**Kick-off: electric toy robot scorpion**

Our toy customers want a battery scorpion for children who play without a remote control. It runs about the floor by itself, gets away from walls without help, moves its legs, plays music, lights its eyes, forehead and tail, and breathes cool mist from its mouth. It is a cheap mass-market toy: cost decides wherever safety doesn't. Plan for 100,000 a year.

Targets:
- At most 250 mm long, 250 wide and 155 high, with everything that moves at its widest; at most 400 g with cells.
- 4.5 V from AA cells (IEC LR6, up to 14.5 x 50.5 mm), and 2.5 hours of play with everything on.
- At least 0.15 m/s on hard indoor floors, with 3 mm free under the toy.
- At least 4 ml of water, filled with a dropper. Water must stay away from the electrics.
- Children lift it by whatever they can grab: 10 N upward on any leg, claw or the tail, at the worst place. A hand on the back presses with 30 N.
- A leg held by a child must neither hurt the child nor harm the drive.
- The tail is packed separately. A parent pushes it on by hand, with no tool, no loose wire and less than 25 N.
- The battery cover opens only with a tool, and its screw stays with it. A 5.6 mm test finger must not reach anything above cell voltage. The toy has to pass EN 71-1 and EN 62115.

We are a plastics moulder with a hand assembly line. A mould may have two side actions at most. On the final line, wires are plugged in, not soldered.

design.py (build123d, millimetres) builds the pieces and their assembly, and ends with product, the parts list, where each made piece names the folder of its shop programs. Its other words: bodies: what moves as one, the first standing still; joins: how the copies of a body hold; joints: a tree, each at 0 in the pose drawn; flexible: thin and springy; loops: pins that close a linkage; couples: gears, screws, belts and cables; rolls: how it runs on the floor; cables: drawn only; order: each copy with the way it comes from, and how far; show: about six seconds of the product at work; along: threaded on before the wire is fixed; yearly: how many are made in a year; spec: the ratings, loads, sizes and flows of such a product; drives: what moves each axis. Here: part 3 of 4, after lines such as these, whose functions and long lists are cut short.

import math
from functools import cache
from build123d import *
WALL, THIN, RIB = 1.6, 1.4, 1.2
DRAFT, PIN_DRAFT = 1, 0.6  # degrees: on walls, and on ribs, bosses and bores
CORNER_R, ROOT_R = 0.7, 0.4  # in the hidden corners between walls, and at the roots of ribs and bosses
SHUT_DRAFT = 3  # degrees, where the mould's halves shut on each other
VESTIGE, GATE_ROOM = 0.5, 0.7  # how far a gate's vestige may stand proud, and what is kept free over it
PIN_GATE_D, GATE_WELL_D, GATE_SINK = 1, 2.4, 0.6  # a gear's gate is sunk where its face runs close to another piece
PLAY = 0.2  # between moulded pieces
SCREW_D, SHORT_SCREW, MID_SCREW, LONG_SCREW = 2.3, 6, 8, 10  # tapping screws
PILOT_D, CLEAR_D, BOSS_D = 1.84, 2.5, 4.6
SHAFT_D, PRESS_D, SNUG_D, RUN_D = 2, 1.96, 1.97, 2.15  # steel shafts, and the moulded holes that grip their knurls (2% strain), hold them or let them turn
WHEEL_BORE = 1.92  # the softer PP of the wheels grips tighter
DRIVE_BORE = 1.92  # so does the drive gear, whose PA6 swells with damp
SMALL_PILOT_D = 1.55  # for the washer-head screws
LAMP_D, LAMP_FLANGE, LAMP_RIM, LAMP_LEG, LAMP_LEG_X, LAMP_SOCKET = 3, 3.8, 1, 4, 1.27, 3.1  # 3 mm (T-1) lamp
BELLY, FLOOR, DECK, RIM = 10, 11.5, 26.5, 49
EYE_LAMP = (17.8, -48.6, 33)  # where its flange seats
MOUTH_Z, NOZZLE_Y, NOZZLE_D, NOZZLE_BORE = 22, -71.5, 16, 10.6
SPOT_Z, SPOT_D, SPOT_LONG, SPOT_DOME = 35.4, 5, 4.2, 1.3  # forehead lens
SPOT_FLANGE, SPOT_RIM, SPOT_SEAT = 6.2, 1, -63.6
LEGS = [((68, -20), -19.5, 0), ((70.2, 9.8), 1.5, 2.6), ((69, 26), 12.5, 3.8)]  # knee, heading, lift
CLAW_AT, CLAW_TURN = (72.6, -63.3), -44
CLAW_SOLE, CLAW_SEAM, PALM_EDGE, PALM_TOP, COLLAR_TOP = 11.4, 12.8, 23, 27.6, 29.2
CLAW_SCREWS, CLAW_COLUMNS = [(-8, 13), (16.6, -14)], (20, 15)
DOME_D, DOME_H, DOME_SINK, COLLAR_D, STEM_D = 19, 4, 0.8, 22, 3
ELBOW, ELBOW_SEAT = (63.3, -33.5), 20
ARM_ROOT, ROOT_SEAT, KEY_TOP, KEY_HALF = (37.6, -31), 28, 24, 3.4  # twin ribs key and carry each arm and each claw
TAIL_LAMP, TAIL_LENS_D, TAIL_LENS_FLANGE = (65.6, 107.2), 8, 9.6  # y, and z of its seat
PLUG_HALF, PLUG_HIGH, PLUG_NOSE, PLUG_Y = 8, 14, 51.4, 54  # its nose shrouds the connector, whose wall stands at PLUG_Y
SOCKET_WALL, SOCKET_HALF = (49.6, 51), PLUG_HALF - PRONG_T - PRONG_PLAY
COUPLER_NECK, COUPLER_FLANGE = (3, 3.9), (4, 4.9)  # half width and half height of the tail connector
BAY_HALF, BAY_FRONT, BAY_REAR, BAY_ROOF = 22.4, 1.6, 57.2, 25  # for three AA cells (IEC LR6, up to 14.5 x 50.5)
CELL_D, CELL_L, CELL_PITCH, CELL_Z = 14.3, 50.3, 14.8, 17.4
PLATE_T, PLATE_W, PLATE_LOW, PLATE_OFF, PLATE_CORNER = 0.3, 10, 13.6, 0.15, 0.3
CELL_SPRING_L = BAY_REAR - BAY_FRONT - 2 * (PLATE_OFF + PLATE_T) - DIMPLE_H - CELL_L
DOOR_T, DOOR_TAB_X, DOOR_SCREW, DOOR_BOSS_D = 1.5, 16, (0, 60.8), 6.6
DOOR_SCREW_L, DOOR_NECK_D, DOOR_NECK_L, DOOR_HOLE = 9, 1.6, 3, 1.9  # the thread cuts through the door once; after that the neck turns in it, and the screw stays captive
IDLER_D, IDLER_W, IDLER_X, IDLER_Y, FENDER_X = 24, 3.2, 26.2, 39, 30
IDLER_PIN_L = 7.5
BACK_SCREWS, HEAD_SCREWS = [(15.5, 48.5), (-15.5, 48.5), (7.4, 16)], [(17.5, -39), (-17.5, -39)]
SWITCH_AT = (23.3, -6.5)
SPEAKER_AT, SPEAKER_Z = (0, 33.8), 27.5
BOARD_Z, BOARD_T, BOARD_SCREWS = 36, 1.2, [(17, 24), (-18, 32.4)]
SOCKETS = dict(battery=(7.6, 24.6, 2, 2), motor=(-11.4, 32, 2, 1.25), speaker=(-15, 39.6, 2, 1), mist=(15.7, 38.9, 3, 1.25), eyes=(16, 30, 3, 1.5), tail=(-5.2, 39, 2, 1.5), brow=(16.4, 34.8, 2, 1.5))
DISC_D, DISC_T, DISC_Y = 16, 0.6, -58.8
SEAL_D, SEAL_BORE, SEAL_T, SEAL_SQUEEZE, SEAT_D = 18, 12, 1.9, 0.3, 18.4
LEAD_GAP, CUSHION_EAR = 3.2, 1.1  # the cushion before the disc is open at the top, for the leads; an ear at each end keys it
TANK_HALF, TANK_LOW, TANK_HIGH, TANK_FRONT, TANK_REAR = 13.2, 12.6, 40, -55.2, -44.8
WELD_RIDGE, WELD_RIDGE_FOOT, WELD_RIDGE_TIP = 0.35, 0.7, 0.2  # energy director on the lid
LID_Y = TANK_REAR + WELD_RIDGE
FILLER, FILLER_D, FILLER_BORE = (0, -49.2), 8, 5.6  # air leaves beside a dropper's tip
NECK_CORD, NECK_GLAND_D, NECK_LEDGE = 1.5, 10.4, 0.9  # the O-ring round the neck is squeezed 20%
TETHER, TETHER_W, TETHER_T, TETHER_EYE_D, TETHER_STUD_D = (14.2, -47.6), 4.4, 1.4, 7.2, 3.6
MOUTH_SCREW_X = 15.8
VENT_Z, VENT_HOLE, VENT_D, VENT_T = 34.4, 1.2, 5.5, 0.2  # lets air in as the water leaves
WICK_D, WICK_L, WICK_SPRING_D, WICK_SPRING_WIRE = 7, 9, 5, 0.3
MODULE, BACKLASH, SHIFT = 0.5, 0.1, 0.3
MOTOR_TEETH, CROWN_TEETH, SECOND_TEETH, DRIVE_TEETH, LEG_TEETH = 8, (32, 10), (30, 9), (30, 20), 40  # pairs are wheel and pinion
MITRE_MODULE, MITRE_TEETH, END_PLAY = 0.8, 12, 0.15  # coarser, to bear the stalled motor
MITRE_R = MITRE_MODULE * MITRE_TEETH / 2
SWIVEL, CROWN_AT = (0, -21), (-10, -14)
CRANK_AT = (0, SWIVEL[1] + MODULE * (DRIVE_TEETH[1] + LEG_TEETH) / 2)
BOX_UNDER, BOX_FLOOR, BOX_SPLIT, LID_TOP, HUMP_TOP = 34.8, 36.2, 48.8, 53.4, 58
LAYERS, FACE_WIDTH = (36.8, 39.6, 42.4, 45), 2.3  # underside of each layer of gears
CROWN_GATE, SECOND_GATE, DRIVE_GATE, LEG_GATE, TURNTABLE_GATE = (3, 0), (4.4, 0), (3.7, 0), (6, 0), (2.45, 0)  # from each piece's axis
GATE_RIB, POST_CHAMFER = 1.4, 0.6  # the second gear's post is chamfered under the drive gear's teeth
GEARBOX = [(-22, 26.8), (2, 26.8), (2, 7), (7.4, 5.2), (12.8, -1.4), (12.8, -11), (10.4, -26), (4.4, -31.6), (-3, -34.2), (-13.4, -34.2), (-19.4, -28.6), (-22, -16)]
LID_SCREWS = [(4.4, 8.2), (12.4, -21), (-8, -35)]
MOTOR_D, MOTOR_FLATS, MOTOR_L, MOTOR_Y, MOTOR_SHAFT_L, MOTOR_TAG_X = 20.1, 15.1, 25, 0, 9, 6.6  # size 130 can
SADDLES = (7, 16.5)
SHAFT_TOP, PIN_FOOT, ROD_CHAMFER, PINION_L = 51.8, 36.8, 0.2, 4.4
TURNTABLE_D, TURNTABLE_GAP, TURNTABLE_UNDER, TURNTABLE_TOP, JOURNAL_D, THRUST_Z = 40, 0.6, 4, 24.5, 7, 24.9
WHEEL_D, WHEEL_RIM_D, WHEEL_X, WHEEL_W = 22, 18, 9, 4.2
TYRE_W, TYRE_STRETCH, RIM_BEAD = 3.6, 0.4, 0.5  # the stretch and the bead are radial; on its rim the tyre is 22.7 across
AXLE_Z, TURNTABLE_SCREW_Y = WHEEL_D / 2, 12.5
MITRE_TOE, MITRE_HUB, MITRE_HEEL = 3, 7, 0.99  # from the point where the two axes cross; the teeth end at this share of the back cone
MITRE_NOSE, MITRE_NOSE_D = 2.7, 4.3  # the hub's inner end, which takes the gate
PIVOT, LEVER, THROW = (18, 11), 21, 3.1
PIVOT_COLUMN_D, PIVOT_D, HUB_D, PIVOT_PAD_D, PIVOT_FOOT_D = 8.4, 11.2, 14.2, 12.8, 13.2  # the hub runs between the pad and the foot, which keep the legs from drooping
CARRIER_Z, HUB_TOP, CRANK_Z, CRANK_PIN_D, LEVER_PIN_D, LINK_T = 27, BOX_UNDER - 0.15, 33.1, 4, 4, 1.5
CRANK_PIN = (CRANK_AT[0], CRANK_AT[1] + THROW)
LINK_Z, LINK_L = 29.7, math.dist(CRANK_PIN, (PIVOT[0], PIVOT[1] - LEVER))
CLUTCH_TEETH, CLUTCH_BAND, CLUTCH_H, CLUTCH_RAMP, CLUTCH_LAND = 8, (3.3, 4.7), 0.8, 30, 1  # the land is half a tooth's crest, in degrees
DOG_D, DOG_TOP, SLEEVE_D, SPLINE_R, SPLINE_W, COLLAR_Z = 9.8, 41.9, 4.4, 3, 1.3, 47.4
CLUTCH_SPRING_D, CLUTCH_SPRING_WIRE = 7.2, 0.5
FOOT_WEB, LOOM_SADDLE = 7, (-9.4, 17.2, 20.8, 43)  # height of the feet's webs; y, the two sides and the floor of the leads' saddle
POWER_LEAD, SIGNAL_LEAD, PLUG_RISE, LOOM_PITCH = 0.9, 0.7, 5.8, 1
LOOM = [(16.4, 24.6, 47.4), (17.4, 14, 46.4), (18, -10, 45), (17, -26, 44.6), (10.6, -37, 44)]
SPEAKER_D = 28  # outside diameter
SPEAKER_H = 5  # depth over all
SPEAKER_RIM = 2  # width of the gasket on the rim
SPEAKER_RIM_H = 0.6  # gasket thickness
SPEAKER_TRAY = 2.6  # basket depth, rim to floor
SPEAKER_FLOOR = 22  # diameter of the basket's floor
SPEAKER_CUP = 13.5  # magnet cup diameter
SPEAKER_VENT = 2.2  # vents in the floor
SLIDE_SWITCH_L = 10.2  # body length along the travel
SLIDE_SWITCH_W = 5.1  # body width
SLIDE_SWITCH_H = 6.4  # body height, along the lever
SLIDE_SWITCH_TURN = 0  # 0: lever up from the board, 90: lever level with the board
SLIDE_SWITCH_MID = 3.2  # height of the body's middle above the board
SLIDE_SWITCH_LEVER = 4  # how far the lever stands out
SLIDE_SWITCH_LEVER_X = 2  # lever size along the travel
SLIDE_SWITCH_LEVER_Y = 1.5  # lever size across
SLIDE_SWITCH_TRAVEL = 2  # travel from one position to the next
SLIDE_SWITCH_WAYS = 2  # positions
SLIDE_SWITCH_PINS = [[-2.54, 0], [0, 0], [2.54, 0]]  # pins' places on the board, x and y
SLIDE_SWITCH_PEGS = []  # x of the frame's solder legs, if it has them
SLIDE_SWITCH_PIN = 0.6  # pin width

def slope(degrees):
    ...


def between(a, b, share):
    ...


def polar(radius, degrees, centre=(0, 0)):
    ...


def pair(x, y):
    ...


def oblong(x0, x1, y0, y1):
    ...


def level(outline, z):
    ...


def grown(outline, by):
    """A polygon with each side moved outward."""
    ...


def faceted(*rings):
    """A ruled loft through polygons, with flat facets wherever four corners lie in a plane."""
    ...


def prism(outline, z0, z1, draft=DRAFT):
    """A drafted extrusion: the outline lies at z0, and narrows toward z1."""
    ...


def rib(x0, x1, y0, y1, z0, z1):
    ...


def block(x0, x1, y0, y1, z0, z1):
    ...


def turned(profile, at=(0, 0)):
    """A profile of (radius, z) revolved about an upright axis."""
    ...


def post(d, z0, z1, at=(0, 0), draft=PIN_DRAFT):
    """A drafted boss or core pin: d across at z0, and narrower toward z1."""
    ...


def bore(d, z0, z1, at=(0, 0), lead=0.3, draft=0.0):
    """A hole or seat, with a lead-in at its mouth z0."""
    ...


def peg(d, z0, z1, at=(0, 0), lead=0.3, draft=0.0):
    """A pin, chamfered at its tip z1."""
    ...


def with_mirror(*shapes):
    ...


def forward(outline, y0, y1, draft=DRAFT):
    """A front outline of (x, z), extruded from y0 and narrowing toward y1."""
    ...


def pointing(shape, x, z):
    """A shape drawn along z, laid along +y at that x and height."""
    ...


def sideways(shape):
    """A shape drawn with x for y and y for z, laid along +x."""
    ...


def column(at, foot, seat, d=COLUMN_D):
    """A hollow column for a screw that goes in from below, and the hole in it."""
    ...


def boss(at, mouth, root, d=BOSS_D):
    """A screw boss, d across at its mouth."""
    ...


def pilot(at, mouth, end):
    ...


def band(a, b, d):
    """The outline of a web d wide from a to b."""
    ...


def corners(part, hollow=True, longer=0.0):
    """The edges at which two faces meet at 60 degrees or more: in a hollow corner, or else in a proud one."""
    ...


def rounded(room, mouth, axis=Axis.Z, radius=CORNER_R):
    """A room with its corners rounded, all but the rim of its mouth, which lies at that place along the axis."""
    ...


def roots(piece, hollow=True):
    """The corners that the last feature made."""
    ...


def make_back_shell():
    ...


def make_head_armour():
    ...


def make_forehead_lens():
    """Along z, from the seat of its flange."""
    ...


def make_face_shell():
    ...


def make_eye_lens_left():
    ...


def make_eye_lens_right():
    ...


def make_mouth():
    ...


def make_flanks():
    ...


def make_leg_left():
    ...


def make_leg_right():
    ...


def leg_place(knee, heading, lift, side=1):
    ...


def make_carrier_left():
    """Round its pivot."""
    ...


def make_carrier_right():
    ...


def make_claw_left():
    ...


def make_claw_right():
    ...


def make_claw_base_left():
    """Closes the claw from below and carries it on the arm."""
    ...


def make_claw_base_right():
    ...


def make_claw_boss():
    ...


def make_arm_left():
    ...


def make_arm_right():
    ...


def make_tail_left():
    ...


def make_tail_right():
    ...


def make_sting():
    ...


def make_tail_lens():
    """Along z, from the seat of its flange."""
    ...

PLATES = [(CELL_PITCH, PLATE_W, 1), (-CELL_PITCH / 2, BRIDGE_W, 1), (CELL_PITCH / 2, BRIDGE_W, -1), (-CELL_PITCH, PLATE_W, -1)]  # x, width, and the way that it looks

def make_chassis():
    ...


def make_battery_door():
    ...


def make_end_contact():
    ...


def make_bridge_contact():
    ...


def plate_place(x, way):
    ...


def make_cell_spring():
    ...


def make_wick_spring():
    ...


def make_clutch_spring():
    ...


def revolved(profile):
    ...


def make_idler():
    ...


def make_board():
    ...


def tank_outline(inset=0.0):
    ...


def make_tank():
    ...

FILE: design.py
@cache
def make_tank_lid():
    """It stands on its energy director, which the ultrasonic weld melts into the tank's rim"""
    def ridge_side(way):
        rows = ((LID_Y, WELD_RIDGE_FOOT), (TANK_REAR, WELD_RIDGE_TIP))
        return faceted(*[[(x, y, z) for x, z in tank_outline((RIB - way * wide) / 2)] for y, wide in rows])
    with BuildPart() as lid:
        add(forward(tank_outline(), LID_Y, LID_Y + RIB, 0))
        add(ridge_side(1) - ridge_side(-1))
        add(forward(tank_outline(RIB + 0.05), LID_Y, LID_Y - 1, 8) - forward(tank_outline(2 * RIB), LID_Y - 1, LID_Y, 8))  # locates it, and keeps the melt out of the water
        add(pointing(turned([(1, LID_Y), (WICK_SPRING_D / 2 - WICK_SPRING_WIRE - 0.1, LID_Y), (1.8, LID_Y - 2), (1, LID_Y - 2)]), 0, MOUTH_Z))  # seat of the wick's spring
        add(pointing(bore(VENT_HOLE, LID_Y + RIB, LID_Y - 1, lead=0), 0, VENT_Z), mode=Mode.SUBTRACT)
    return lid.part


@cache
def make_disc_seal():
    r = DISC_D / 2
    return revolved([(r, 0), (SEAL_D / 2, 0), (SEAL_D / 2, SEAL_T - 0.5), (SEAL_D / 2 - 1, SEAL_T), (SEAL_BORE / 2 + 0.6, SEAL_T), (SEAL_BORE / 2, SEAL_T - 0.5), (SEAL_BORE / 2, DISC_T / 2), (r, DISC_T / 2)])


@cache
def make_disc_cushion():
    """It bears on the disc's dry front; the seal behind the disc is unbroken."""
    gap, r = LEAD_GAP / 2, SEAL_D / 2
    with BuildPart() as cushion:
        add(make_disc_seal())
        add(with_mirror(block(gap, gap + CUSHION_EAR, r - 0.8, r + 0.8, 0, SEAL_T - 0.5)))
        add(block(-gap, gap, 0, SEAL_D, -1, SEAL_T + 1), mode=Mode.SUBTRACT)
    return cushion.part


@cache
def make_fill_plug():
    """From the face that lies against the belly."""
    neck = TANK_LOW + RIB - BELLY
    r, eye = FILLER_BORE / 2 + 0.3, (TETHER[0] - FILLER[0], TETHER[1] - FILLER[1])
    with BuildPart() as plug:
        with BuildSketch():
            Circle(5)
            Polygon(*band((0, 0), eye, TETHER_W), align=None)
            Polygon(*band((0, 0), (-8, 0), TETHER_W), align=None)  # finger tab
            with Locations(eye):
                Circle(TETHER_EYE_D / 2)
                Circle(TETHER_STUD_D / 2 + 0.05, mode=Mode.SUBTRACT)
        extrude(amount=-TETHER_T)
        add(turned([(1.5, 0), (r, 0), (r, neck), (r + 0.2, neck + 0.3), (r - 0.7, neck + 1.4), (1.6, neck + 1.4)]))  # hollow, so that it gives; its bead opens inside the tank
    return plug.part


# ---- Gears

def pitch_r(teeth):
    return MODULE * teeth / 2


def half_tooth(teeth, shift, radius):
    """Half the angle of a 20 degree involute tooth at that radius."""
    angle, base = math.radians(20), pitch_r(teeth) * math.cos(math.radians(20))
    there = math.acos(min(base / radius, 1))
    return math.degrees((MODULE * (math.pi / 2 + 2 * shift * math.tan(angle)) - BACKLASH) / (2 * pitch_r(teeth)) + math.tan(angle) - angle - math.tan(there) + there)


def toothed(teeth, shift, z0, z1):
    """A spur gear with one tooth on +x."""
    tip, root = pitch_r(teeth) + MODULE * (1 + shift) - 0.06 * (teeth < 12), pitch_r(teeth) - MODULE * (1.25 - shift)
    foot = max(root, pitch_r(teeth) * math.cos(math.radians(20)))
    edges = []
    for k in range(teeth):
        def flank(way, turn=k):
            return [polar(r, 360 * turn / teeth + way * half_tooth(teeth, shift, r)) for r in (root, foot, (foot + tip) / 2, tip)]
        rise, fall = flank(-1), flank(1)
        edges += [Edge.make_three_point_arc(*rise[1:]), Edge.make_line(rise[3], fall[3]), Edge.make_three_point_arc(*fall[1:]), Edge.make_line(fall[0], flank(-1, k + 1)[0])]
        edges += [Edge.make_line(*rise[:2]), Edge.make_line(*fall[:2])] if foot > root else []
    return Pos(0, 0, z0) * Solid.extrude(Face(Wire(edges)), (0, 0, z1 - z0))


def vestige(at, z, way=1):
    """What a sunk gate leaves, at its longest, on a face that looks up (1) or down (-1)."""
    return post(PIN_GATE_D, z, z + way * VESTIGE, at, 0)


def gate_well(at, face, way=1):
    floor = face - way * GATE_SINK
    return post(GATE_WELL_D, face, floor, at, SHUT_DRAFT) - vestige(at, floor, way)


def gate_rib(end, z0, z1):
    """Runs out from a gear's hub, and takes its gate."""
    return rib(SHAFT_D - 0.5, end, -GATE_RIB / 2, GATE_RIB / 2, z0, z1)


def bearing_to(a, b):
    return math.degrees(math.atan2(b[1] - a[1], b[0] - a[0]))


def second_gear_at():
    a, b, c = pitch_r(DRIVE_TEETH[0] + SECOND_TEETH[1]), pitch_r(SECOND_TEETH[0] + CROWN_TEETH[1]), math.dist(SWIVEL, CROWN_AT)
    return polar(a, bearing_to(SWIVEL, CROWN_AT) + math.degrees(math.acos((a * a + c * c - b * b) / (2 * a * c))), SWIVEL)


def meshed(at, teeth, turn, other, other_teeth):
    """How the other gear is turned, to mesh with this one."""
    line = bearing_to(at, other)
    return line + 180 + 180 / other_teeth - (turn - line) * teeth / other_teeth


SECOND_AT = second_gear_at()
SECOND_TURN = meshed(SWIVEL, DRIVE_TEETH[0], 0, SECOND_AT, SECOND_TEETH[1])
CROWN_TURN = meshed(SECOND_AT, SECOND_TEETH[0], SECOND_TURN, CROWN_AT, CROWN_TEETH[1])
PINION_TURN = (CROWN_TURN - 90 + 180 / CROWN_TEETH[0]) * CROWN_TEETH[0] / MOTOR_TEETH
LEG_GEAR_TURN = meshed(SWIVEL, DRIVE_TEETH[1], 0, CRANK_AT, LEG_TEETH)
CROWN_PITCH_Z = BOX_SPLIT - pitch_r(MOTOR_TEETH)
CROWN_ROOT, CROWN_HUB = CROWN_PITCH_Z - MODULE * (1.25 + SHIFT), 50.2


@cache
def make_motor_pinion():
    with BuildPart() as pinion:
        add(toothed(MOTOR_TEETH, SHIFT, 0, PINION_L))
        add(bore(SNUG_D, 0, PINION_L, lead=0.15), mode=Mode.SUBTRACT)
    return pinion.part


@cache
def make_crown_gear():
    teeth, r, tip = CROWN_TEETH[0], pitch_r(CROWN_TEETH[0]), CROWN_PITCH_Z + MODULE * (1 - SHIFT)
    tooth = faceted(*[[(x, -root, CROWN_ROOT), (x, root, CROWN_ROOT), (x, land, tip), (x, -land, tip)] for x, root, land in ((r - 0.2, 0.46, 0.13), (r + 0.75, 0.58, 0.07))])
    with BuildPart() as gear:
        add(toothed(CROWN_TEETH[1], SHIFT, LAYERS[2], LAYERS[3]))
        add([post(2 * r + 1.5, LAYERS[3], CROWN_ROOT, draft=0), post(4, CROWN_ROOT, CROWN_HUB)])
        add(gate_rib(CROWN_GATE[0] + GATE_RIB / 2, CROWN_ROOT, CROWN_HUB))
        with PolarLocations(0, teeth):
            add(tooth)
        add(bore(RUN_D, LAYERS[2], CROWN_HUB, lead=0.2), mode=Mode.SUBTRACT)
    return gear.part


@cache
def make_second_gear():
    with BuildPart() as gear:
        add([toothed(SECOND_TEETH[1], SHIFT, LAYERS[1], LAYERS[2]), toothed(SECOND_TEETH[0], -SHIFT, LAYERS[2], LAYERS[2] + FACE_WIDTH)])
        add([bore(RUN_D, LAYERS[1], LAYERS[3], lead=0.15), gate_well(SECOND_GATE, LAYERS[2] + FACE_WIDTH)], mode=Mode.SUBTRACT)
    return gear.part


@cache
def make_drive_gear():
    gated = LAYERS[1] + FACE_WIDTH - GATE_SINK
    with BuildPart() as gear:
        add([toothed(DRIVE_TEETH[1], 0, LAYERS[0], LAYERS[1]), toothed(DRIVE_TEETH[0], -SHIFT, LAYERS[1], LAYERS[1] + FACE_WIDTH)])
        add(bore(DRIVE_BORE, LAYERS[0], LAYERS[2]), mode=Mode.SUBTRACT)
        add(turned([(2.4, LAYERS[2]), (2.5, LAYERS[1] + 0.9), (5, LAYERS[1] + 0.9), (5.1, LAYERS[2])]), mode=Mode.SUBTRACT)
        add([gate_rib(DRIVE_GATE[0] + GATE_WELL_D, LAYERS[1], gated), vestige(DRIVE_GATE, gated)])
    return gear.part


def clutch_teeth():
    z = LAYERS[0] + FACE_WIDTH
    foot = CLUTCH_LAND + math.degrees(CLUTCH_H / slope(CLUTCH_RAMP) / (sum(CLUTCH_BAND) / 2))
    corners = ((-foot, z), (foot, z), (CLUTCH_LAND, z + CLUTCH_H), (-CLUTCH_LAND, z + CLUTCH_H))
    tooth = faceted(*[[(*polar(r, turn), high) for turn, high in corners] for r in (CLUTCH_BAND[0] - 1, CLUTCH_BAND[1] + 1)]) & turned(oblong(*CLUTCH_BAND, z - 1, z + 2))
    return [Rot(0, 0, 360 * k / CLUTCH_TEETH) * tooth for k in range(CLUTCH_TEETH)]


@cache
def make_leg_gear():
    with BuildPart() as gear:
        add([toothed(LEG_TEETH, 0, LAYERS[0], LAYERS[0] + FACE_WIDTH), *clutch_teeth()])
        add([bore(CRANK_PIN_D + 0.15, LAYERS[0], LAYERS[1], lead=0.2), gate_well(LEG_GATE, LAYERS[0], -1)], mode=Mode.SUBTRACT)
    return gear.part


def splines(z0, z1, grow=0.0, draft=0.0):
    """Four keys, as two crossed bars."""
    return [Rot(0, 0, turn) * prism(grown(oblong(-SPLINE_R, SPLINE_R, -SPLINE_W / 2, SPLINE_W / 2), grow), z0, z1, draft) for turn in (0, 90)]


@cache
def make_clutch_dog():
    z = LAYERS[0] + FACE_WIDTH
    with BuildPart() as dog:
        add(post(DOG_D, z + CLUTCH_H, DOG_TOP, draft=0))
        add([Pos(0, 0, 2 * z + CLUTCH_H) * Rot(180, 0, 180 / CLUTCH_TEETH) * tooth for tooth in clutch_teeth()])
        add([post(SLEEVE_D + 0.08, z - 1, DOG_TOP, draft=0), *splines(z - 1, DOG_TOP, 0.04)], mode=Mode.SUBTRACT)
    return dog.part


@cache
def make_clutch_collar():
    foot = LAYERS[0] + FACE_WIDTH + 0.2
    with BuildPart() as collar:
        add([peg(SLEEVE_D, COLLAR_Z, foot, draft=PIN_DRAFT), *splines(COLLAR_Z, foot + 0.5, draft=PIN_DRAFT), post(CLUTCH_SPRING_D + PLAY, COLLAR_Z, COLLAR_Z + RIB, draft=0)])
        add(bore(PRESS_D, foot, COLLAR_Z + RIB, lead=0.15), mode=Mode.SUBTRACT)
    return collar.part


CRANK_JOURNAL, CRANK_SHAFT_FOOT, CRANK_R = 5.6, BOX_UNDER - 0.3, THROW + CRANK_PIN_D / 2 + 0.4

@cache
def make_crank():
    with BuildPart() as crank:
        add(turned([(0, CRANK_Z), (CRANK_R, CRANK_Z), (CRANK_R, CRANK_SHAFT_FOOT), (CRANK_JOURNAL / 2, CRANK_SHAFT_FOOT), (CRANK_JOURNAL / 2, LAYERS[0]), (CRANK_PIN_D / 2, LAYERS[0]),
                    (CRANK_PIN_D / 2, LAYERS[0] + FACE_WIDTH - 0.2), (CRANK_PIN_D / 2 - 0.2, LAYERS[0] + FACE_WIDTH), (0, LAYERS[0] + FACE_WIDTH)]))
        add(peg(CRANK_PIN_D, CRANK_Z, LINK_Z - 0.1, (0, THROW), 0.2))
        add([bore(PRESS_D, LAYERS[0] + FACE_WIDTH, CRANK_SHAFT_FOOT, lead=0.2), bore(SMALL_PILOT_D, LINK_Z - 0.1, CRANK_SHAFT_FOOT - 0.8, (0, THROW), 0.15)], mode=Mode.SUBTRACT)
    return crank.part


@cache
def make_link():
    """The crank's eye is half as high as the lever's, so that the second link lies over the first, turned over."""
    high = CRANK_Z - PLAY - LINK_Z
    with BuildPart() as link:
        with BuildSketch():
            Circle(CRANK_PIN_D / 2 + 1.6)
            Rectangle(LINK_L, 4, align=(Align.MIN, Align.CENTER))
        extrude(amount=LINK_T)
        add(post(LEVER_PIN_D + 3, 0, high, (LINK_L, 0)))
        add([bore(CRANK_PIN_D + PLAY, 0, high, lead=0), *[bore(LEVER_PIN_D + PLAY, mouth, high / 2, (LINK_L, 0)) for mouth in (0, high)]], mode=Mode.SUBTRACT)
    return link.part


@cache
def make_mitre_gear():
    """Its pitch cone's apex is the origin, and its back looks to +z."""
    r, m, virtual = MITRE_R, MITRE_MODULE, MITRE_TEETH * math.sqrt(2)
    root, toe = (r - 1.15 * m / math.sqrt(2), r + 1.15 * m / math.sqrt(2)), MITRE_TOE / r
    flank = [(m * k / math.sqrt(2), m * (virtual / 2 + k) * math.radians(half_tooth(virtual, 0, MODULE * (virtual / 2 + k)))) for k in (-1.4, -0.3, 0.35, 0.95)]
    heel = [Vector(r + rise, -half, r - rise) for rise, half in flank] + [Vector(r + rise, half, r - rise) for rise, half in flank[::-1]]
    tooth = faceted([p * (toe + 0.02) for p in heel], [p * MITRE_HEEL for p in heel])
    with BuildPart() as gear:
        add(turned([(0, root[1] * toe), (root[0] * toe, root[1] * toe), root, (root[0], root[1] + 0.5), (3.05, root[1] + 0.5), (3, MITRE_HUB), (0, MITRE_HUB)]))
        add(boss((0, 0), MITRE_NOSE, MITRE_R, MITRE_NOSE_D))
        with PolarLocations(0, MITRE_TEETH):
            add(tooth)
        add(bore(PRESS_D, MITRE_HUB, 0), mode=Mode.SUBTRACT)
    return gear.part


def steel_rod(length):
    with BuildPart() as rod:
        Cylinder(SHAFT_D / 2, length, align=(Align.CENTER, Align.CENTER, Align.MIN))
        chamfer(rod.edges().filter_by(GeomType.CIRCLE), ROD_CHAMFER)
    return rod.part


SHAFT_FOOT = AXLE_Z + MITRE_TOE


def make_drive_shaft():
    return steel_rod(SHAFT_TOP - SHAFT_FOOT)


def make_crank_shaft():
    return steel_rod(SHAFT_TOP - CRANK_SHAFT_FOOT)


def make_gear_pin():
    return steel_rod(SHAFT_TOP - PIN_FOOT)


def make_axle():
    return steel_rod(2 * (WHEEL_X + WHEEL_W))


def make_idler_pin():
    return steel_rod(IDLER_PIN_L)


# ---- Gearbox; teeth and plain bearings are greased

MOTOR_PLACE = Pos(CROWN_AT[0], MOTOR_Y, BOX_SPLIT) * Rot(90, 0, 0)
FEET = [(HEAD_SCREWS[0], (4, -24)), (HEAD_SCREWS[1], (-12, -28)), (PIVOT, (6, 0))]  # each foot's screw, and its root in the box
BOX_LEAN = (BOX_SPLIT - BOX_UNDER) * slope(PIN_DRAFT)


def motor_can(d, flats, z0, z1):
    return post(d, z0, z1, draft=0) & block(-d, d, -flats / 2, flats / 2, z0, z1)


def motor_clearances():
    """The can, and a window for its terminals."""
    x = CROWN_AT[0]
    window = [prism(oblong(x - 8, x + 8, MOTOR_L - 1, MOTOR_L + 3), BOX_SPLIT, BOX_SPLIT + high, SHUT_DRAFT) for high in (3.3, -3.3)]
    return [MOTOR_PLACE * motor_can(MOTOR_D + 0.1, MOTOR_FLATS + 0.05, 0.05, -MOTOR_L - 0.05), *window]


def gearbox_room():
    return rounded(prism(grown(GEARBOX, -WALL + 0.1), BOX_FLOOR, BOX_SPLIT, -PIN_DRAFT), BOX_SPLIT)


@cache
def make_gearbox():
    x = CROWN_AT[0]
    with BuildPart() as box:
        add(prism(GEARBOX, BOX_UNDER, BOX_SPLIT, PIN_DRAFT))
        with BuildSketch(Plane.XY.offset(BOX_UNDER)):
            for foot, root in FEET:
                Polygon(*band(foot, root, 6.8), align=None)
                with Locations(foot):
                    Circle(3.4)
            with Locations(*pair(*PIVOT)):
                Circle(PIVOT_FOOT_D / 2)
        extrude(amount=BOX_FLOOR - BOX_UNDER)
        add([prism(band(root, between(foot, root, (foot != PIVOT) * 2.8 / math.dist(foot, root)), THIN), BOX_UNDER, BOX_UNDER + FOOT_WEB, PIN_DRAFT) for foot, root in FEET])
        y, near, far, low = LOOM_SADDLE  # keeps the leads off the links
        add(rib(GEARBOX[5][0] - 1, far + WALL, y - WALL / 2, y + WALL / 2, BOX_UNDER, BOX_SPLIT) - rib(near, far, y - 2, y + 2, BOX_SPLIT + 1, low))
        add(post(JOURNAL_D + 3, BOX_UNDER, THRUST_Z, SWIVEL))  # bush of the turntable
        fillet(corners(box.part, longer=2 * THIN), ROOT_R)
        add(gearbox_room(), mode=Mode.SUBTRACT)
        add([rib(x - 11, x + 11, y - 0.7, y + 0.7, BOX_FLOOR, BOX_SPLIT - 2.4) for y in SADDLES])
        add(rib(x - 11, x - 3.4, MOTOR_Y - 1.5, MOTOR_Y, BOX_FLOOR, BOX_SPLIT))  # stops the motor's front
        add([peg(4.4, BOX_FLOOR, LAYERS[1] - 0.1, SECOND_AT, POST_CHAMFER, PIN_DRAFT), post(4, BOX_FLOOR, LAYERS[2] - 0.1, CROWN_AT)])
        fillet(corners(box.part, longer=2 * THIN), ROOT_R)
        add([post(BOSS_D + 0.3, BOX_UNDER, BOX_SPLIT, at) for at in LID_SCREWS])
        add(rib(GEARBOX[0][0] + 1, -PIVOT[0], PIVOT[1] - 2.3, PIVOT[1] + 2.3, BOX_FLOOR, BOX_UNDER + FOOT_WEB))  # ties the right boss to the wall
        for at in pair(*PIVOT):  # sleeves for the carriers, and bosses for the screws
            add([peg(PIVOT_D, BOX_UNDER, CARRIER_Z + 0.05, at, draft=PIN_DRAFT), post(BOSS_D + 0.3, BOX_FLOOR, BOX_UNDER + FOOT_WEB, at)])
            add([bore(PIVOT_COLUMN_D + 0.06, CARRIER_Z + 0.05, BOX_UNDER, at, 0.4, PIN_DRAFT), pilot(at, BOX_UNDER, BOX_UNDER + FOOT_WEB)], mode=Mode.SUBTRACT)
        add([post(4.4, BOX_FLOOR, LAYERS[0] - 0.1, SWIVEL), post(8, BOX_FLOOR, LAYERS[0] - PLAY, CRANK_AT)])
        add(motor_clearances(), mode=Mode.SUBTRACT)
        add([bore(JOURNAL_D + PLAY, THRUST_Z, BOX_UNDER, SWIVEL, 0.4, PIN_DRAFT), bore(RUN_D, BOX_UNDER, LAYERS[0], SWIVEL), bore(CRANK_JOURNAL + PLAY, BOX_UNDER, LAYERS[0], CRANK_AT)], mode=Mode.SUBTRACT)
        add([bore(SNUG_D, top - 0.1, PIN_FOOT, at, 0.15) for at, top in ((SECOND_AT, LAYERS[1]), (CROWN_AT, LAYERS[2]))], mode=Mode.SUBTRACT)
        add([pilot(at, BOX_SPLIT, BOX_FLOOR) for at in LID_SCREWS], mode=Mode.SUBTRACT)
        add([bore(CLEAR_D, BOX_UNDER, BOX_FLOOR, at, 0) for at in HEAD_SCREWS], mode=Mode.SUBTRACT)
    return box.part


def lid_bodies(inset=0.0):
    plan, x = grown(GEARBOX, -BOX_LEAN - inset), CROWN_AT[0]
    half, front, rear = 12 - BOX_LEAN - inset, MOTOR_Y - 1.8 + inset, GEARBOX[0][1] - BOX_LEAN - inset
    hump = faceted(level(oblong(x - half, x + half, front, rear), BOX_SPLIT), level(oblong(x - half + 0.3, x + half - 0.3, front + 0.1, rear - 0.1), LID_TOP + 0.8 - inset / 2),
                   level(oblong(x - half + 3.4 - inset / 2, x + half - 3.4 + inset / 2, front + 0.2, rear - 0.2), HUMP_TOP - inset))
    return [prism(plan, BOX_SPLIT, LID_TOP - inset), hump]


@cache
def make_gearbox_lid():
    x, pins = CROWN_AT[0], (SWIVEL, CRANK_AT, SECOND_AT, CROWN_AT)
    with BuildPart() as room:
        add([rounded(body, BOX_SPLIT) for body in lid_bodies(1.3)])
        add([boss(at, CROWN_HUB + PLAY, LID_TOP, 4.4) for at in pins], mode=Mode.SUBTRACT)
        add([prism(oblong(x - 12, x + 12, y - 0.6, y + 0.6), BOX_SPLIT + 2.4, HUMP_TOP, -PIN_DRAFT) for y in SADDLES], mode=Mode.SUBTRACT)
        fillet(corners(room.part, hollow=False, longer=2).filter_by_position(Axis.Z, LID_TOP - 1.4, HUMP_TOP), ROOT_R)
    with BuildPart() as lid:
        add(lid_bodies())
        fillet(corners(lid.part).filter_by_position(Axis.Y, MOTOR_Y - 2, MOTOR_Y), CORNER_R)
        add(room.part, mode=Mode.SUBTRACT)
        add([post(5, BOX_SPLIT, LID_TOP, at) for at in LID_SCREWS])
        add(boss(polar(2.5, bearing_to(CROWN_AT, SECOND_AT), SECOND_AT), LAYERS[2] + FACE_WIDTH + 0.15, LID_TOP - 1, 2.4))  # keeps the second gear down
        add(motor_clearances(), mode=Mode.SUBTRACT)
        add([bore(RUN_D, CROWN_HUB + PLAY, SHAFT_TOP + 0.3, at) for at in pins] + [bore(CLEAR_D + 0.1, LID_TOP, BOX_SPLIT, at, 0, PIN_DRAFT) for at in LID_SCREWS], mode=Mode.SUBTRACT)
    return lid.part


# ---- Turntable: round the swivel axis

def axle_seat():
    return sideways(post(RUN_D, -WHEEL_X, WHEEL_X, (0, AXLE_Z), 0))


def bearing_walls(z0, z1):
    return with_mirror(prism(oblong(MITRE_HUB + END_PLAY, WHEEL_X - END_PLAY, -6, 6), z0, z1, -PIN_DRAFT))


@cache
def make_turntable():
    with BuildPart() as drum:
        add(post(TURNTABLE_D, AXLE_Z, TURNTABLE_TOP, draft=DRAFT))
        fillet(drum.edges().sort_by(Axis.Z)[-1], CORNER_R + THIN)
        add(post(TURNTABLE_D - 2 * THIN, AXLE_Z, TURNTABLE_TOP - THIN, draft=DRAFT), mode=Mode.SUBTRACT)
        add(boss((0, 0), AXLE_Z + MITRE_HUB + END_PLAY, TURNTABLE_TOP - 1, 5))
        add(bearing_walls(AXLE_Z, TURNTABLE_TOP - 1) + [boss((0, y), AXLE_Z, TURNTABLE_TOP - 1) for y in (TURNTABLE_SCREW_Y, -TURNTABLE_SCREW_Y)])
        fillet(corners(drum.part), CORNER_R)
        add(post(JOURNAL_D + 2.6, TURNTABLE_TOP, THRUST_Z))
        add(peg(JOURNAL_D, THRUST_Z, BOX_UNDER - GATE_ROOM, lead=0.5, draft=PIN_DRAFT))
        fillet(roots(drum), ROOT_R)  # lies in the bush's lead-in
        add([axle_seat(), bore(RUN_D, AXLE_Z + MITRE_HUB + END_PLAY, TURNTABLE_TOP), post(4, BOX_UNDER, TURNTABLE_TOP - 0.5)], mode=Mode.SUBTRACT)
        add([pilot((0, y), AXLE_Z, TURNTABLE_TOP - THIN) for y in (TURNTABLE_SCREW_Y, -TURNTABLE_SCREW_Y)], mode=Mode.SUBTRACT)
    return drum.part


def cover_room():
    r = TURNTABLE_D / 2 - THIN
    return turned([(0, AXLE_Z), (r, AXLE_Z), (r - 0.1, TURNTABLE_UNDER + 2.2), (r - 1, TURNTABLE_UNDER + RIB), (0, TURNTABLE_UNDER + RIB)])


def cover_columns():
    return [column((0, y), TURNTABLE_UNDER, AXLE_Z) for y in (TURNTABLE_SCREW_Y, -TURNTABLE_SCREW_Y)]


@cache
def make_turntable_cover():
    r = TURNTABLE_D / 2
    with BuildPart() as cover:
        add(turned([(0, AXLE_Z), (r, AXLE_Z), (r - 0.1, TURNTABLE_UNDER + 1.6), (r - 1.7, TURNTABLE_UNDER), (0, TURNTABLE_UNDER)]))
        add(cover_room(), mode=Mode.SUBTRACT)
        add(bearing_walls(AXLE_Z, TURNTABLE_UNDER + 0.5) + [outside for outside, _ in cover_columns()])
        add([axle_seat(), *[well for _, well in cover_columns()]], mode=Mode.SUBTRACT)
        with BuildSketch(Plane.XY.offset(TURNTABLE_UNDER)):
            with Locations(*pair(WHEEL_X + WHEEL_W - TYRE_W / 2, 0)):
                Rectangle(TYRE_W + 1.2, WHEEL_D - 1)
        extrude(amount=RIB, mode=Mode.SUBTRACT)
    return cover.part


def rim_bead(r):
    """The ring round a rim that keeps its tyre on, about the tyre's middle."""
    return [(r, -0.8), (r + RIM_BEAD, -0.25), (r + RIM_BEAD, 0.25), (r, 0.8)]


@cache
def make_drive_wheel():
    """About the tyre's middle; its hub stands out toward -z."""
    r, w, hole, hub = WHEEL_RIM_D / 2, TYRE_W / 2, WHEEL_BORE / 2, TYRE_W / 2 - WHEEL_W
    side = [(r - 0.02, w - 0.3), (r - 0.3, w), (r - 1.3, w), (r - 1.4, RIB / 2), (2.4, RIB / 2)]
    return revolved([(hole + 0.25, hub), (2.3, hub), *[(x, -z) for x, z in side[::-1]], *rim_bead(r), *side, (2.3, w), (hole, w), (hole, hub + 0.25)])


@cache
def make_tyre():
    r, w, inner = WHEEL_D / 2, TYRE_W / 2, WHEEL_RIM_D / 2 - TYRE_STRETCH
    return revolved([(inner, -w), (r - 0.5, -w), (r, 0.5 - w), (r, w - 0.5), (r - 0.5, w), (inner, w), *rim_bead(inner)[::-1]])


# ---- Bought parts

def make_motor():
    with BuildPart() as motor:
        add([motor_can(MOTOR_D, MOTOR_FLATS, 0, 5 - MOTOR_L), motor_can(MOTOR_D - 1, MOTOR_FLATS - 1, 5 - MOTOR_L, -MOTOR_L), post(6.1, 0, 1.6, draft=0), post(6.1, -MOTOR_L, -MOTOR_L - 1.5, draft=0)])
        add(with_mirror(block(MOTOR_TAG_X - 0.2, MOTOR_TAG_X + 0.2, -1, 1, -MOTOR_L, -MOTOR_L - 3)))
        add(post(SHAFT_D + 0.04, 2, -2.6, draft=0), mode=Mode.SUBTRACT)
    return motor.part


def make_motor_shaft():
    with BuildPart() as shaft:
        add(peg(SHAFT_D, -2.5, MOTOR_SHAFT_L, lead=0.2))
    return shaft.part


def make_speaker_basket():
    a, b, g = SPEAKER_D / 2 - SPEAKER_RIM - 0.8, SPEAKER_FLOOR / 2, -SPEAKER_RIM_H
    with BuildPart() as basket:
        with BuildSketch(Plane.XZ):  # 0.5 mm sheet, pressed to a tray with a flat rim
            with BuildLine():
                Polyline((0, -SPEAKER_TRAY), (b, -SPEAKER_TRAY), (a, g), (SPEAKER_D / 2, g), (SPEAKER_D / 2, g - 0.5), (a + 0.5, g - 0.5), (b + 0.4, -SPEAKER_TRAY - 0.5), (0, -SPEAKER_TRAY - 0.5), close=True)
            make_face()
        revolve(axis=Axis.Z)
        with PolarLocations((SPEAKER_CUP + SPEAKER_FLOOR) / 4, 6):
            Cylinder(SPEAKER_VENT / 2, 100, mode=Mode.SUBTRACT)
        with Locations((0, 0, -SPEAKER_H)):
            Cylinder(SPEAKER_CUP / 2, SPEAKER_H - SPEAKER_TRAY, align=(Align.CENTER, Align.CENTER, Align.MIN))  # the magnet in its cup
        fillet(basket.edges().group_by(Axis.Z)[0], 0.5)
    return basket.part


def make_speaker_cone():
    a, g, c = SPEAKER_D / 2 - SPEAKER_RIM, -SPEAKER_RIM_H, SPEAKER_CUP * 0.36
    roll, low = 0.07 * SPEAKER_D, -SPEAKER_TRAY + 0.6
    with BuildPart() as cone:
        with BuildSketch(Plane.XZ):  # rim, roll, cone and dome: one curve drawn twice, 0.25 mm apart
            with BuildLine():
                for up in (0, 0.25):
                    Line((a - 0.02, g + up), (a - 0.8, g + up))
                    ThreePointArc((a - 0.8, g + up), (a - 0.8 - roll / 2, g + up + 0.1 * roll), (a - 0.8 - roll, g + up))
                    Line((a - 0.8 - roll, g + up), (c, low + up))
                    ThreePointArc((c, low + up), (c / 2, low + up + 0.19 * c), (0, low + up + 0.25 * c))
                Line((a - 0.02, g), (a - 0.02, g + 0.25))
                Line((0, low + 0.25 * c), (0, low + 0.25 * c + 0.25))
            make_face()
        revolve(axis=Axis.Z)
    return cone.part


def make_speaker_gasket():
    with BuildPart() as gasket:
        Cylinder(SPEAKER_D / 2, SPEAKER_RIM_H, align=(Align.CENTER, Align.CENTER, Align.MAX))
        Cylinder(SPEAKER_D / 2 - SPEAKER_RIM, SPEAKER_RIM_H, align=(Align.CENTER, Align.CENTER, Align.MAX), mode=Mode.SUBTRACT)
    return gasket.part


def make_speaker_terminals():
    wide = (SPEAKER_FLOOR - SPEAKER_CUP) / 2 - 0.6
    with BuildPart() as terminals:
        with Locations((0, -(SPEAKER_FLOOR + SPEAKER_CUP) / 4, -SPEAKER_TRAY - 0.5)):
            Box(SPEAKER_CUP * 0.38, wide, 0.6, align=(Align.CENTER, Align.CENTER, Align.MAX))
        with Locations((-SPEAKER_CUP * 0.1, -(SPEAKER_FLOOR + SPEAKER_CUP) / 4, -SPEAKER_TRAY - 1.1), (SPEAKER_CUP * 0.1, -(SPEAKER_FLOOR + SPEAKER_CUP) / 4, -SPEAKER_TRAY - 1.1)):
            Cylinder(min(wide, SPEAKER_CUP * 0.2) * 0.4, 0.2, align=(Align.CENTER, Align.CENTER, Align.MAX))  # solder
    return terminals.part


def make_slide_switch_body():
    run = SLIDE_SWITCH_TRAVEL * (SLIDE_SWITCH_WAYS - 1)
    with BuildPart() as body:
        with Locations(Location((0, 0, SLIDE_SWITCH_MID), (SLIDE_SWITCH_TURN, 0, 0))):
            Box(SLIDE_SWITCH_L - 0.4, SLIDE_SWITCH_W - 0.4, SLIDE_SWITCH_H)  # base
            with Locations((0, 0, 0.4)):
                Box(SLIDE_SWITCH_L, SLIDE_SWITCH_W, SLIDE_SWITCH_H - 0.8)  # steel frame folded round it
            with Locations((0, 0, SLIDE_SWITCH_H / 2)):
                Box(SLIDE_SWITCH_LEVER_X + run + 0.2, SLIDE_SWITCH_LEVER_Y + 0.2, 2, mode=Mode.SUBTRACT)
        with Locations(*[(x, y, -1.2) for x, y in SLIDE_SWITCH_PINS]):
            Box(SLIDE_SWITCH_PIN, 0.4, 4)
        for x in SLIDE_SWITCH_PEGS:
            with Locations((x, 0, -1)):
                Box(0.3, 1.1, 4)
    return body.part


def make_slide_switch_lever():
    with BuildPart() as lever:  # drawn at the -x end of its travel
        with Locations(Location((-SLIDE_SWITCH_TRAVEL * (SLIDE_SWITCH_WAYS - 1) / 2, 0, SLIDE_SWITCH_MID), (SLIDE_SWITCH_TURN, 0, 0))):
            with Locations((0, 0, SLIDE_SWITCH_H / 2 - 0.95)):
                Box(SLIDE_SWITCH_LEVER_X, SLIDE_SWITCH_LEVER_Y, SLIDE_SWITCH_LEVER + 0.95, align=(Align.CENTER, Align.CENTER, Align.MIN))
    return lever.part


def make_cell():
    r = CELL_D / 2
    return revolved([(0, 0), (r - 0.4, 0), (r, 0.5), (r, CELL_L - 1.7), (r - 0.4, CELL_L - 1.2), (2.55, CELL_L - 1.2), (2.55, CELL_L), (0, CELL_L)])


def make_lamp():
    with BuildPart() as lamp:
        Cylinder(LAMP_FLANGE / 2, LAMP_RIM, align=(Align.CENTER, Align.CENTER, Align.MIN))
        Cylinder(LAMP_D / 2, 3.66, align=(Align.CENTER, Align.CENTER, Align.MIN))
        with Locations((0, 0, 3.66)):
            Sphere(LAMP_D / 2)
        with Locations((0, 0, -LAMP_LEG / 2)), GridLocations(2 * LAMP_LEG_X, 0, 2, 1):
            Box(0.5, 0.5, LAMP_LEG)
    return lamp.part


def make_mist_disc():
    r, t = DISC_D / 2, DISC_T / 2
    return revolved([(0, -t), (r, -t), (r, t), (4, t), (4, 0), (1.6, 0), (0, t)])


def make_wick():
    return revolved([(0, 0), (WICK_D / 2, 0), (WICK_D / 2, WICK_L), (0, WICK_L)])


def make_tank_vent():
    return revolved(oblong(0, VENT_D / 2, 0, VENT_T))


def make_neck_ring():
    with BuildPart() as ring:
        Torus((FILLER_D + NECK_CORD) / 2, NECK_CORD / 2)
    return ring.part


def coupler(front, wall, rear):
    """A connector's housing along y, with a neck for the wall that holds it."""
    (x, z), (nx, nz) = COUPLER_FLANGE, COUPLER_NECK
    return [block(-x, x, front, wall[0], -z, z), block(-nx, nx, *wall, -nz, nz), block(-x, x, wall[1], rear, -z, z)]


COUPLER_FACE, COUPLER_PIN_X = PLUG_Y - 1.5, 1.25


def make_tail_socket():
    with BuildPart() as socket:
        add(coupler(SOCKET_WALL[0] - 1.4, (SOCKET_WALL[0] - 0.08, SOCKET_WALL[1] + 0.08), COUPLER_FACE))
        add(with_mirror(pointing(peg(0.7, SOCKET_WALL[0] - 3.4, PLUG_Y + 1.5, lead=0.15), COUPLER_PIN_X, 0)))
    return socket.part


def make_tail_plug():
    with BuildPart() as plug:
        add(coupler(COUPLER_FACE, (PLUG_Y - 0.05, PLUG_Y + 1.4), PLUG_Y + 3.6))
        add(with_mirror(pointing(peg(0.7, PLUG_Y + 3, PLUG_Y + 5.6, lead=0.15), COUPLER_PIN_X, 0)))
        add(with_mirror(pointing(bore(0.7, COUPLER_FACE, PLUG_Y + 2), COUPLER_PIN_X, 0)), mode=Mode.SUBTRACT)
    return plug.part


def tapping_screw(d, length, head, high):
    with BuildPart() as screw:
        add(turned([(0, -length), (0.1 * d, -length), (d / 2, 0.8 * d - length), (d / 2, 0), (head / 2, 0), (head / 2, 0.55 * high), (0.33 * head, high), (0, high)]))
        with Locations((0, 0, high)):
            Box(d, 0.5, high, mode=Mode.SUBTRACT)
            Box(0.5, d, high, mode=Mode.SUBTRACT)
    return screw.part


def make_short_screw():
    return tapping_screw(SCREW_D, SHORT_SCREW, 4.4, 1.9)


def make_mid_screw():
    return tapping_screw(SCREW_D, MID_SCREW, 4.4, 1.9)


def make_long_screw():
    return tapping_screw(SCREW_D, LONG_SCREW, 4.4, 1.9)


def make_washer_screw():
    return tapping_screw(2, 4, 6, 1.5)


def make_door_screw():
    with BuildPart() as screw:
        add(tapping_screw(SCREW_D, DOOR_SCREW_L, 4.4, 1.9))
        add(turned(oblong(DOOR_NECK_D / 2, SCREW_D, -DOOR_NECK_L, 0)), mode=Mode.SUBTRACT)
    return screw.part


# ---- Where the copies stand

def up(at, z):
    """A screw that goes in from below."""
    return Pos(*at, z) * Rot(180, 0, 0)


def nosewards(x, y, z):
    return Pos(x, y, z) * Rot(90, 0, 0)


def tailwards(x, y, z):
    return Pos(x, y, z) * Rot(-90, 0, 0)


def outwards(side, x, y, z):
    return Pos(side * x, y, z) * Rot(0, side * 90, 0)


def claw_place(side):
    return Pos(side * CLAW_AT[0], CLAW_AT[1]) * Rot(0, 0, side * CLAW_TURN)


def link_place(side):
    turn = bearing_to(CRANK_PIN, (side * PIVOT[0], PIVOT[1] - LEVER))
    return Pos(*CRANK_PIN, LINK_Z) * Rot(0, 0, turn) if side > 0 else Pos(*CRANK_PIN, CRANK_Z - PLAY) * Rot(0, 0, turn) * Rot(180, 0, 0)


SIDES = (1, -1)
PLATE_FRONT, PLATE_REAR = BAY_FRONT + PLATE_OFF + PLATE_T, BAY_REAR - PLATE_OFF - PLATE_T
CELLS = [(CELL_PITCH, nosewards, PLATE_REAR, -1), (0, tailwards, PLATE_FRONT, 1), (-CELL_PITCH, nosewards, PLATE_REAR, -1)]  # x, the way of the plus pole, and the plate with the spring
SPEAKER_PLACE = Pos(*SPEAKER_AT, SPEAKER_Z) * Rot(0, 0, -90) * Rot(0, 180, 0)
SWITCH_PLACE = Pos(*SWITCH_AT, FLOOR + SLIDE_SWITCH_H) * Rot(0, 0, 90) * Rot(180, 0, 0)
TYRE_X = WHEEL_X + WHEEL_W - TYRE_W / 2
PINION_Y = CROWN_AT[1] + pitch_r(CROWN_TEETH[0]) + 2.6

if __name__ == "__main__":
    short_screw, long_screw, lamp, mitre_gear, gear_pin, idler_pin = make_short_screw(), make_long_screw(), make_lamp(), make_mitre_gear(), make_gear_pin(), make_idler_pin()
    mid_screw, leg_left, leg_right, cell, cell_spring, end_contact, bridge_contact = make_mid_screw(), make_leg_left(), make_leg_right(), make_cell(), make_cell_spring(), make_end_contact(), make_bridge_contact()
    assembly = Compound(children=[
        Location() * make_chassis(),  # Chassis-1
        Location() * make_battery_door(),  # Battery door-1
        Location() * make_flanks(),  # Flanks-1
        Location() * make_back_shell(),  # Back shell-1
        Location() * make_head_armour(),  # Head armour-1
        Location() * make_face_shell(),  # Face-1
        Location() * make_mouth(),  # Mouth-1
        Location() * make_eye_lens_left(),  # Left eye lens-1
        Location() * make_eye_lens_right(),  # Right eye lens-1
        nosewards(0, SPOT_SEAT, SPOT_Z) * make_forehead_lens(),  # Forehead lens-1
        *[nosewards(side * EYE_LAMP[0], EYE_LAMP[1] + LAMP_RIM, EYE_LAMP[2]) * lamp for side in SIDES],  # Lamp
        nosewards(0, SPOT_SEAT + SPOT_RIM + LAMP_RIM, SPOT_Z) * lamp,  # Lamp-3
        up((0, TAIL_LAMP[0]), TAIL_LAMP[1] + 2.6 + LAMP_RIM) * lamp,  # Lamp-4
        Location() * make_arm_left(),  # Left arm-1
        Location() * make_arm_right(),  # Right arm-1
        claw_place(1) * make_claw_left(),  # Left claw-1
        claw_place(-1) * make_claw_right(),  # Right claw-1
        claw_place(1) * make_claw_base_left(),  # Left claw base-1
        claw_place(-1) * make_claw_base_right(),  # Right claw base-1
        *[claw_place(side) * Pos(0, 0, COLLAR_TOP - DOME_SINK) * make_claw_boss() for side in SIDES],  # Claw boss
        Location() * make_tail_left(),  # Left tail half-1
        Location() * make_tail_right(),  # Right tail half-1
        Location() * make_sting(),  # Sting-1
        Pos(0, *TAIL_LAMP) * make_tail_lens(),  # Tail lens-1
        Pos(0, 0, RIM) * make_tail_plug(),  # Tail plug-1
        Pos(0, 0, RIM) * make_tail_socket(),  # Tail socket-1
        Pos(*PIVOT) * make_carrier_left(),  # Left carrier-1
        Pos(-PIVOT[0], PIVOT[1]) * make_carrier_right(),  # Right carrier-1
        *[leg_place(*leg) * leg_left for leg in LEGS],  # Left leg
        *[leg_place(*leg, -1) * leg_right for leg in LEGS],  # Right leg
        *[link_place(side) * make_link() for side in SIDES],  # Link
        Location() * make_gearbox(),  # Gearbox-1
        Location() * make_gearbox_lid(),  # Gearbox lid-1
        MOTOR_PLACE * make_motor(),  # Motor-1
        MOTOR_PLACE * make_motor_shaft(),  # Motor shaft-1
        Pos(CROWN_AT[0], PINION_Y, BOX_SPLIT) * Rot(0, PINION_TURN, 0) * Rot(90, 0, 0) * make_motor_pinion(),  # Motor pinion-1
        Pos(*CROWN_AT) * Rot(0, 0, CROWN_TURN) * make_crown_gear(),  # Crown gear-1
        Pos(*SECOND_AT) * Rot(0, 0, SECOND_TURN) * make_second_gear(),  # Second gear-1
        *[Pos(*at, PIN_FOOT) * gear_pin for at in (CROWN_AT, SECOND_AT)],  # Gear pin
        Pos(*SWIVEL) * make_drive_gear(),  # Drive gear-1
        Pos(*SWIVEL, SHAFT_FOOT) * make_drive_shaft(),  # Drive shaft-1
        Pos(*CRANK_AT) * make_crank(),  # Crank-1
        Pos(*CRANK_AT, CRANK_SHAFT_FOOT) * make_crank_shaft(),  # Crank shaft-1
        Pos(*CRANK_AT) * Rot(0, 0, LEG_GEAR_TURN) * make_leg_gear(),  # Leg gear-1
        Pos(*CRANK_AT) * Rot(0, 0, LEG_GEAR_TURN) * make_clutch_dog(),  # Clutch dog-1
        Pos(*CRANK_AT) * Rot(0, 0, LEG_GEAR_TURN) * make_clutch_collar(),  # Clutch collar-1
        Pos(*CRANK_AT, DOG_TOP) * make_clutch_spring(),  # Clutch spring-1
        up(CRANK_PIN, LINK_Z - 0.1) * make_washer_screw(),  # Crank screw-1
        Pos(*SWIVEL) * make_turntable(),  # Turntable-1
        Pos(*SWIVEL) * make_turntable_cover(),  # Turntable cover-1
        Pos(*SWIVEL, AXLE_Z) * mitre_gear,  # Mitre gear-1
        outwards(1, *SWIVEL, AXLE_Z) * Rot(0, 0, 180 / MITRE_TEETH) * mitre_gear,  # Mitre gear-2
        outwards(1, -WHEEL_X - WHEEL_W, SWIVEL[1], AXLE_Z) * make_axle(),  # Axle-1
        *[outwards(side, TYRE_X, SWIVEL[1], AXLE_Z) * make_drive_wheel() for side in SIDES],  # Drive wheel
        *[outwards(side, TYRE_X, SWIVEL[1], AXLE_Z) * make_tyre() for side in SIDES],  # Tyre
        *[outwards(side, IDLER_X, IDLER_Y, IDLER_D / 2) * make_idler() for side in SIDES],  # Idler
        *[outwards(side, FENDER_X - IDLER_PIN_L, IDLER_Y, IDLER_D / 2) * idler_pin for side in SIDES],  # Idler pin
        Location() * make_tank(),  # Tank-1
        Location() * make_tank_lid(),  # Tank lid-1
        tailwards(0, LID_Y + RIB, VENT_Z) * make_tank_vent(),  # Tank vent-1
        nosewards(0, DISC_Y, MOUTH_Z) * make_mist_disc(),  # Mist disc-1
        tailwards(0, DISC_Y, MOUTH_Z) * make_disc_seal(),  # Disc seal-1
        nosewards(0, DISC_Y, MOUTH_Z) * make_disc_cushion(),  # Disc cushion-1
        tailwards(0, DISC_Y + DISC_T / 2, MOUTH_Z) * make_wick(),  # Wick-1
        nosewards(0, LID_Y, MOUTH_Z) * make_wick_spring(),  # Wick spring-1
        Pos(*FILLER, BELLY) * make_fill_plug(),  # Fill plug-1
        up(TETHER, BELLY - TETHER_T + 0.2) * make_washer_screw(),  # Tether screw-1
        Pos(*FILLER, BELLY + NECK_LEDGE + NECK_CORD / 2) * make_neck_ring(),  # Neck O-ring-1
        Pos(0, 0, BOARD_Z) * make_board(),  # Board-1
        SPEAKER_PLACE * make_speaker_basket(),  # Speaker basket-1
        SPEAKER_PLACE * make_speaker_cone(),  # Speaker cone-1
        SPEAKER_PLACE * make_speaker_gasket(),  # Speaker gasket-1
        SPEAKER_PLACE * make_speaker_terminals(),  # Speaker terminals-1
        SWITCH_PLACE * make_slide_switch_body(),  # Switch-1
        SWITCH_PLACE * make_slide_switch_lever(),  # Switch lever-1
        *[plate_place(x, way) * end_contact for x, width, way in PLATES if width == PLATE_W],  # End contact
        *[plate_place(x, way) * bridge_contact for x, width, way in PLATES if width > PLATE_W],  # Bridge contact
        *[point(x, y, CELL_Z) * cell_spring for x, point, y, _ in CELLS],  # Cell spring
        *[point(x, y + way * CELL_SPRING_L, CELL_Z) * cell for x, point, y, way in CELLS],  # Cell

        *[up(at, RIM - THIN) * long_screw for at in BACK_SCREWS],  # Back screw
        *[up(at, BOX_UNDER - THIN) * long_screw for at in HEAD_SCREWS],  # Head screw
        *[Pos(*at, LID_TOP) * long_screw for at in LID_SCREWS],  # Lid screw
        *[tailwards(side * MOUTH_SCREW_X, TANK_FRONT + RIB, MOUTH_Z) * long_screw for side in SIDES],  # Mouth screw
        *[up(at, ROOT_SEAT - THIN) * mid_screw for at in pair(*ARM_ROOT)],  # Shoulder screw
        *[up(at, ELBOW_SEAT - THIN) * mid_screw for at in pair(*ELBOW)],  # Elbow screw
        *[claw_place(side) * up((side * x, y), seat - THIN) * short_screw for side in SIDES for (x, y), seat in zip(CLAW_SCREWS, CLAW_COLUMNS)],  # Claw screw
        *[up((SWIVEL[0], SWIVEL[1] + side * TURNTABLE_SCREW_Y), AXLE_Z - THIN) * mid_screw for side in SIDES],  # Turntable screw
        *[Pos(*at, BOARD_Z + BOARD_T) * mid_screw for at in BOARD_SCREWS],  # Board screw
        *[up(at, BOX_UNDER - THIN) * mid_screw for at in pair(*PIVOT)],  # Gearbox screw
        up(DOOR_SCREW, BELLY - DOOR_T) * make_door_screw(),  # Door screw-1
    ])


WHITE, DARK, BLUE, NATURAL = "white plastic", "#3a3b3e plastic", "#2aa8e8 plastic", "#ece8dc plastic"
X, Y, Z = [1, 0, 0], [0, 1, 0], [0, 0, 1]
FROM_NOSE, FROM_BELOW, FROM_RIGHT = [0, -1, 0], [0, 0, -1], [-1, 0, 0]
TO_SECOND, TO_CROWN, TO_MOTOR = DRIVE_TEETH[0] / SECOND_TEETH[1], SECOND_TEETH[0] / CROWN_TEETH[1], CROWN_TEETH[0] / MOTOR_TEETH
MOTOR_NAME, SWITCH_NAME = "small brushed DC motor 130, 6 V, 12500 rpm, knurled shaft", "sub-miniature slide switch SPDT, 10.2 x 5.1, 2 mm travel, lever 4, 3 A 28 V"
SPEAKER_NAME = "small loudspeaker 28 x 5, 32 ohm, 0.5 W"


def made(material, finish, *names, **more):
    return {name: {"folder": name.lower().replace(" ", "_"), "material": material, "finish": finish, **more} for name in names}


def copies(name, count):
    return [f"{name}-{k + 1}" for k in range(count)]


def hinge(name, on, at, axis, **more):
    return {"name": name, "type": "hinge", "on": on, "moves": name, "at": list(at), "axis": axis, **more}


def put(names, way=None, travel=30, **more):
    return {"put": [names] if isinstance(names, str) else names, **({"from": way, "travel": travel} if way else {}), **more}


def lead(colour, *points, d=SIGNAL_LEAD):
    steps = [(Vector(b) - Vector(a)).normalized() for a, b in zip(points, points[1:])]
    ways = [(a + b).normalized() for a, b in zip([steps[0], *steps], [*steps, steps[-1]])]
    return {"d": d, "finish": f"{colour} rubber", "through": [["frame", [round(v, 2) for v in p], [round(v, 2) for v in way]] for p, way in zip(points, ways)]}


def socket(name, way):
    """One way of a socket on the board, and the point over its plug."""
    x, y, ways, pitch = SOCKETS[name]
    return [(x + pitch * (way - (ways + 1) / 2), y, BOARD_Z + BOARD_T + rise) for rise in (0, PLUG_RISE)]


def beside(route, x=0.0, y=0.0, z=0.0):
    return [(a + x, b + y, c + z) for a, b, c in route]


def loom(column, row):
    """One of the seven leads that run forward beside the gearbox."""
    return beside(LOOM, x=column * LOOM_PITCH, z=row * LOOM_PITCH)


def eye_leg(side, leg):
    """Down onto a leg of an eye's lamp."""
    x, y, z = EYE_LAMP
    return [(side * x + leg * LAMP_LEG_X, y + LAMP_RIM + LAMP_LEG - 1, z + rise) for rise in (5, 0)]


def spot_leg(leg):
    x, y = leg * LAMP_LEG_X, SPOT_SEAT + SPOT_RIM + LAMP_RIM + LAMP_LEG - 0.4
    return [(x, TANK_FRONT + 1.6, TANK_HIGH + 1.8), (x, y, TANK_HIGH - 1.6), (x, y, SPOT_Z)]


def disc_pad(side):
    """Through the cushion's gap to the disc's dry front: the left lead to the ceramic, the right one to the steel rim."""
    x, y = side * 0.8, DISC_Y - DISC_T / 2 - SIGNAL_LEAD / 2
    return [(side * 3.8, TANK_FRONT + 2.4, TANK_HIGH + 1.7), (side * 3.8, TANK_FRONT - 1.6, TANK_HIGH - 1), (side * 2.6, DISC_Y + 0.6, SPOT_Z - 0.8), (x, y, MOUTH_Z + 10.2), (x, y, MOUTH_Z + DISC_D / 2 - 1.1 - side * 0.8)]
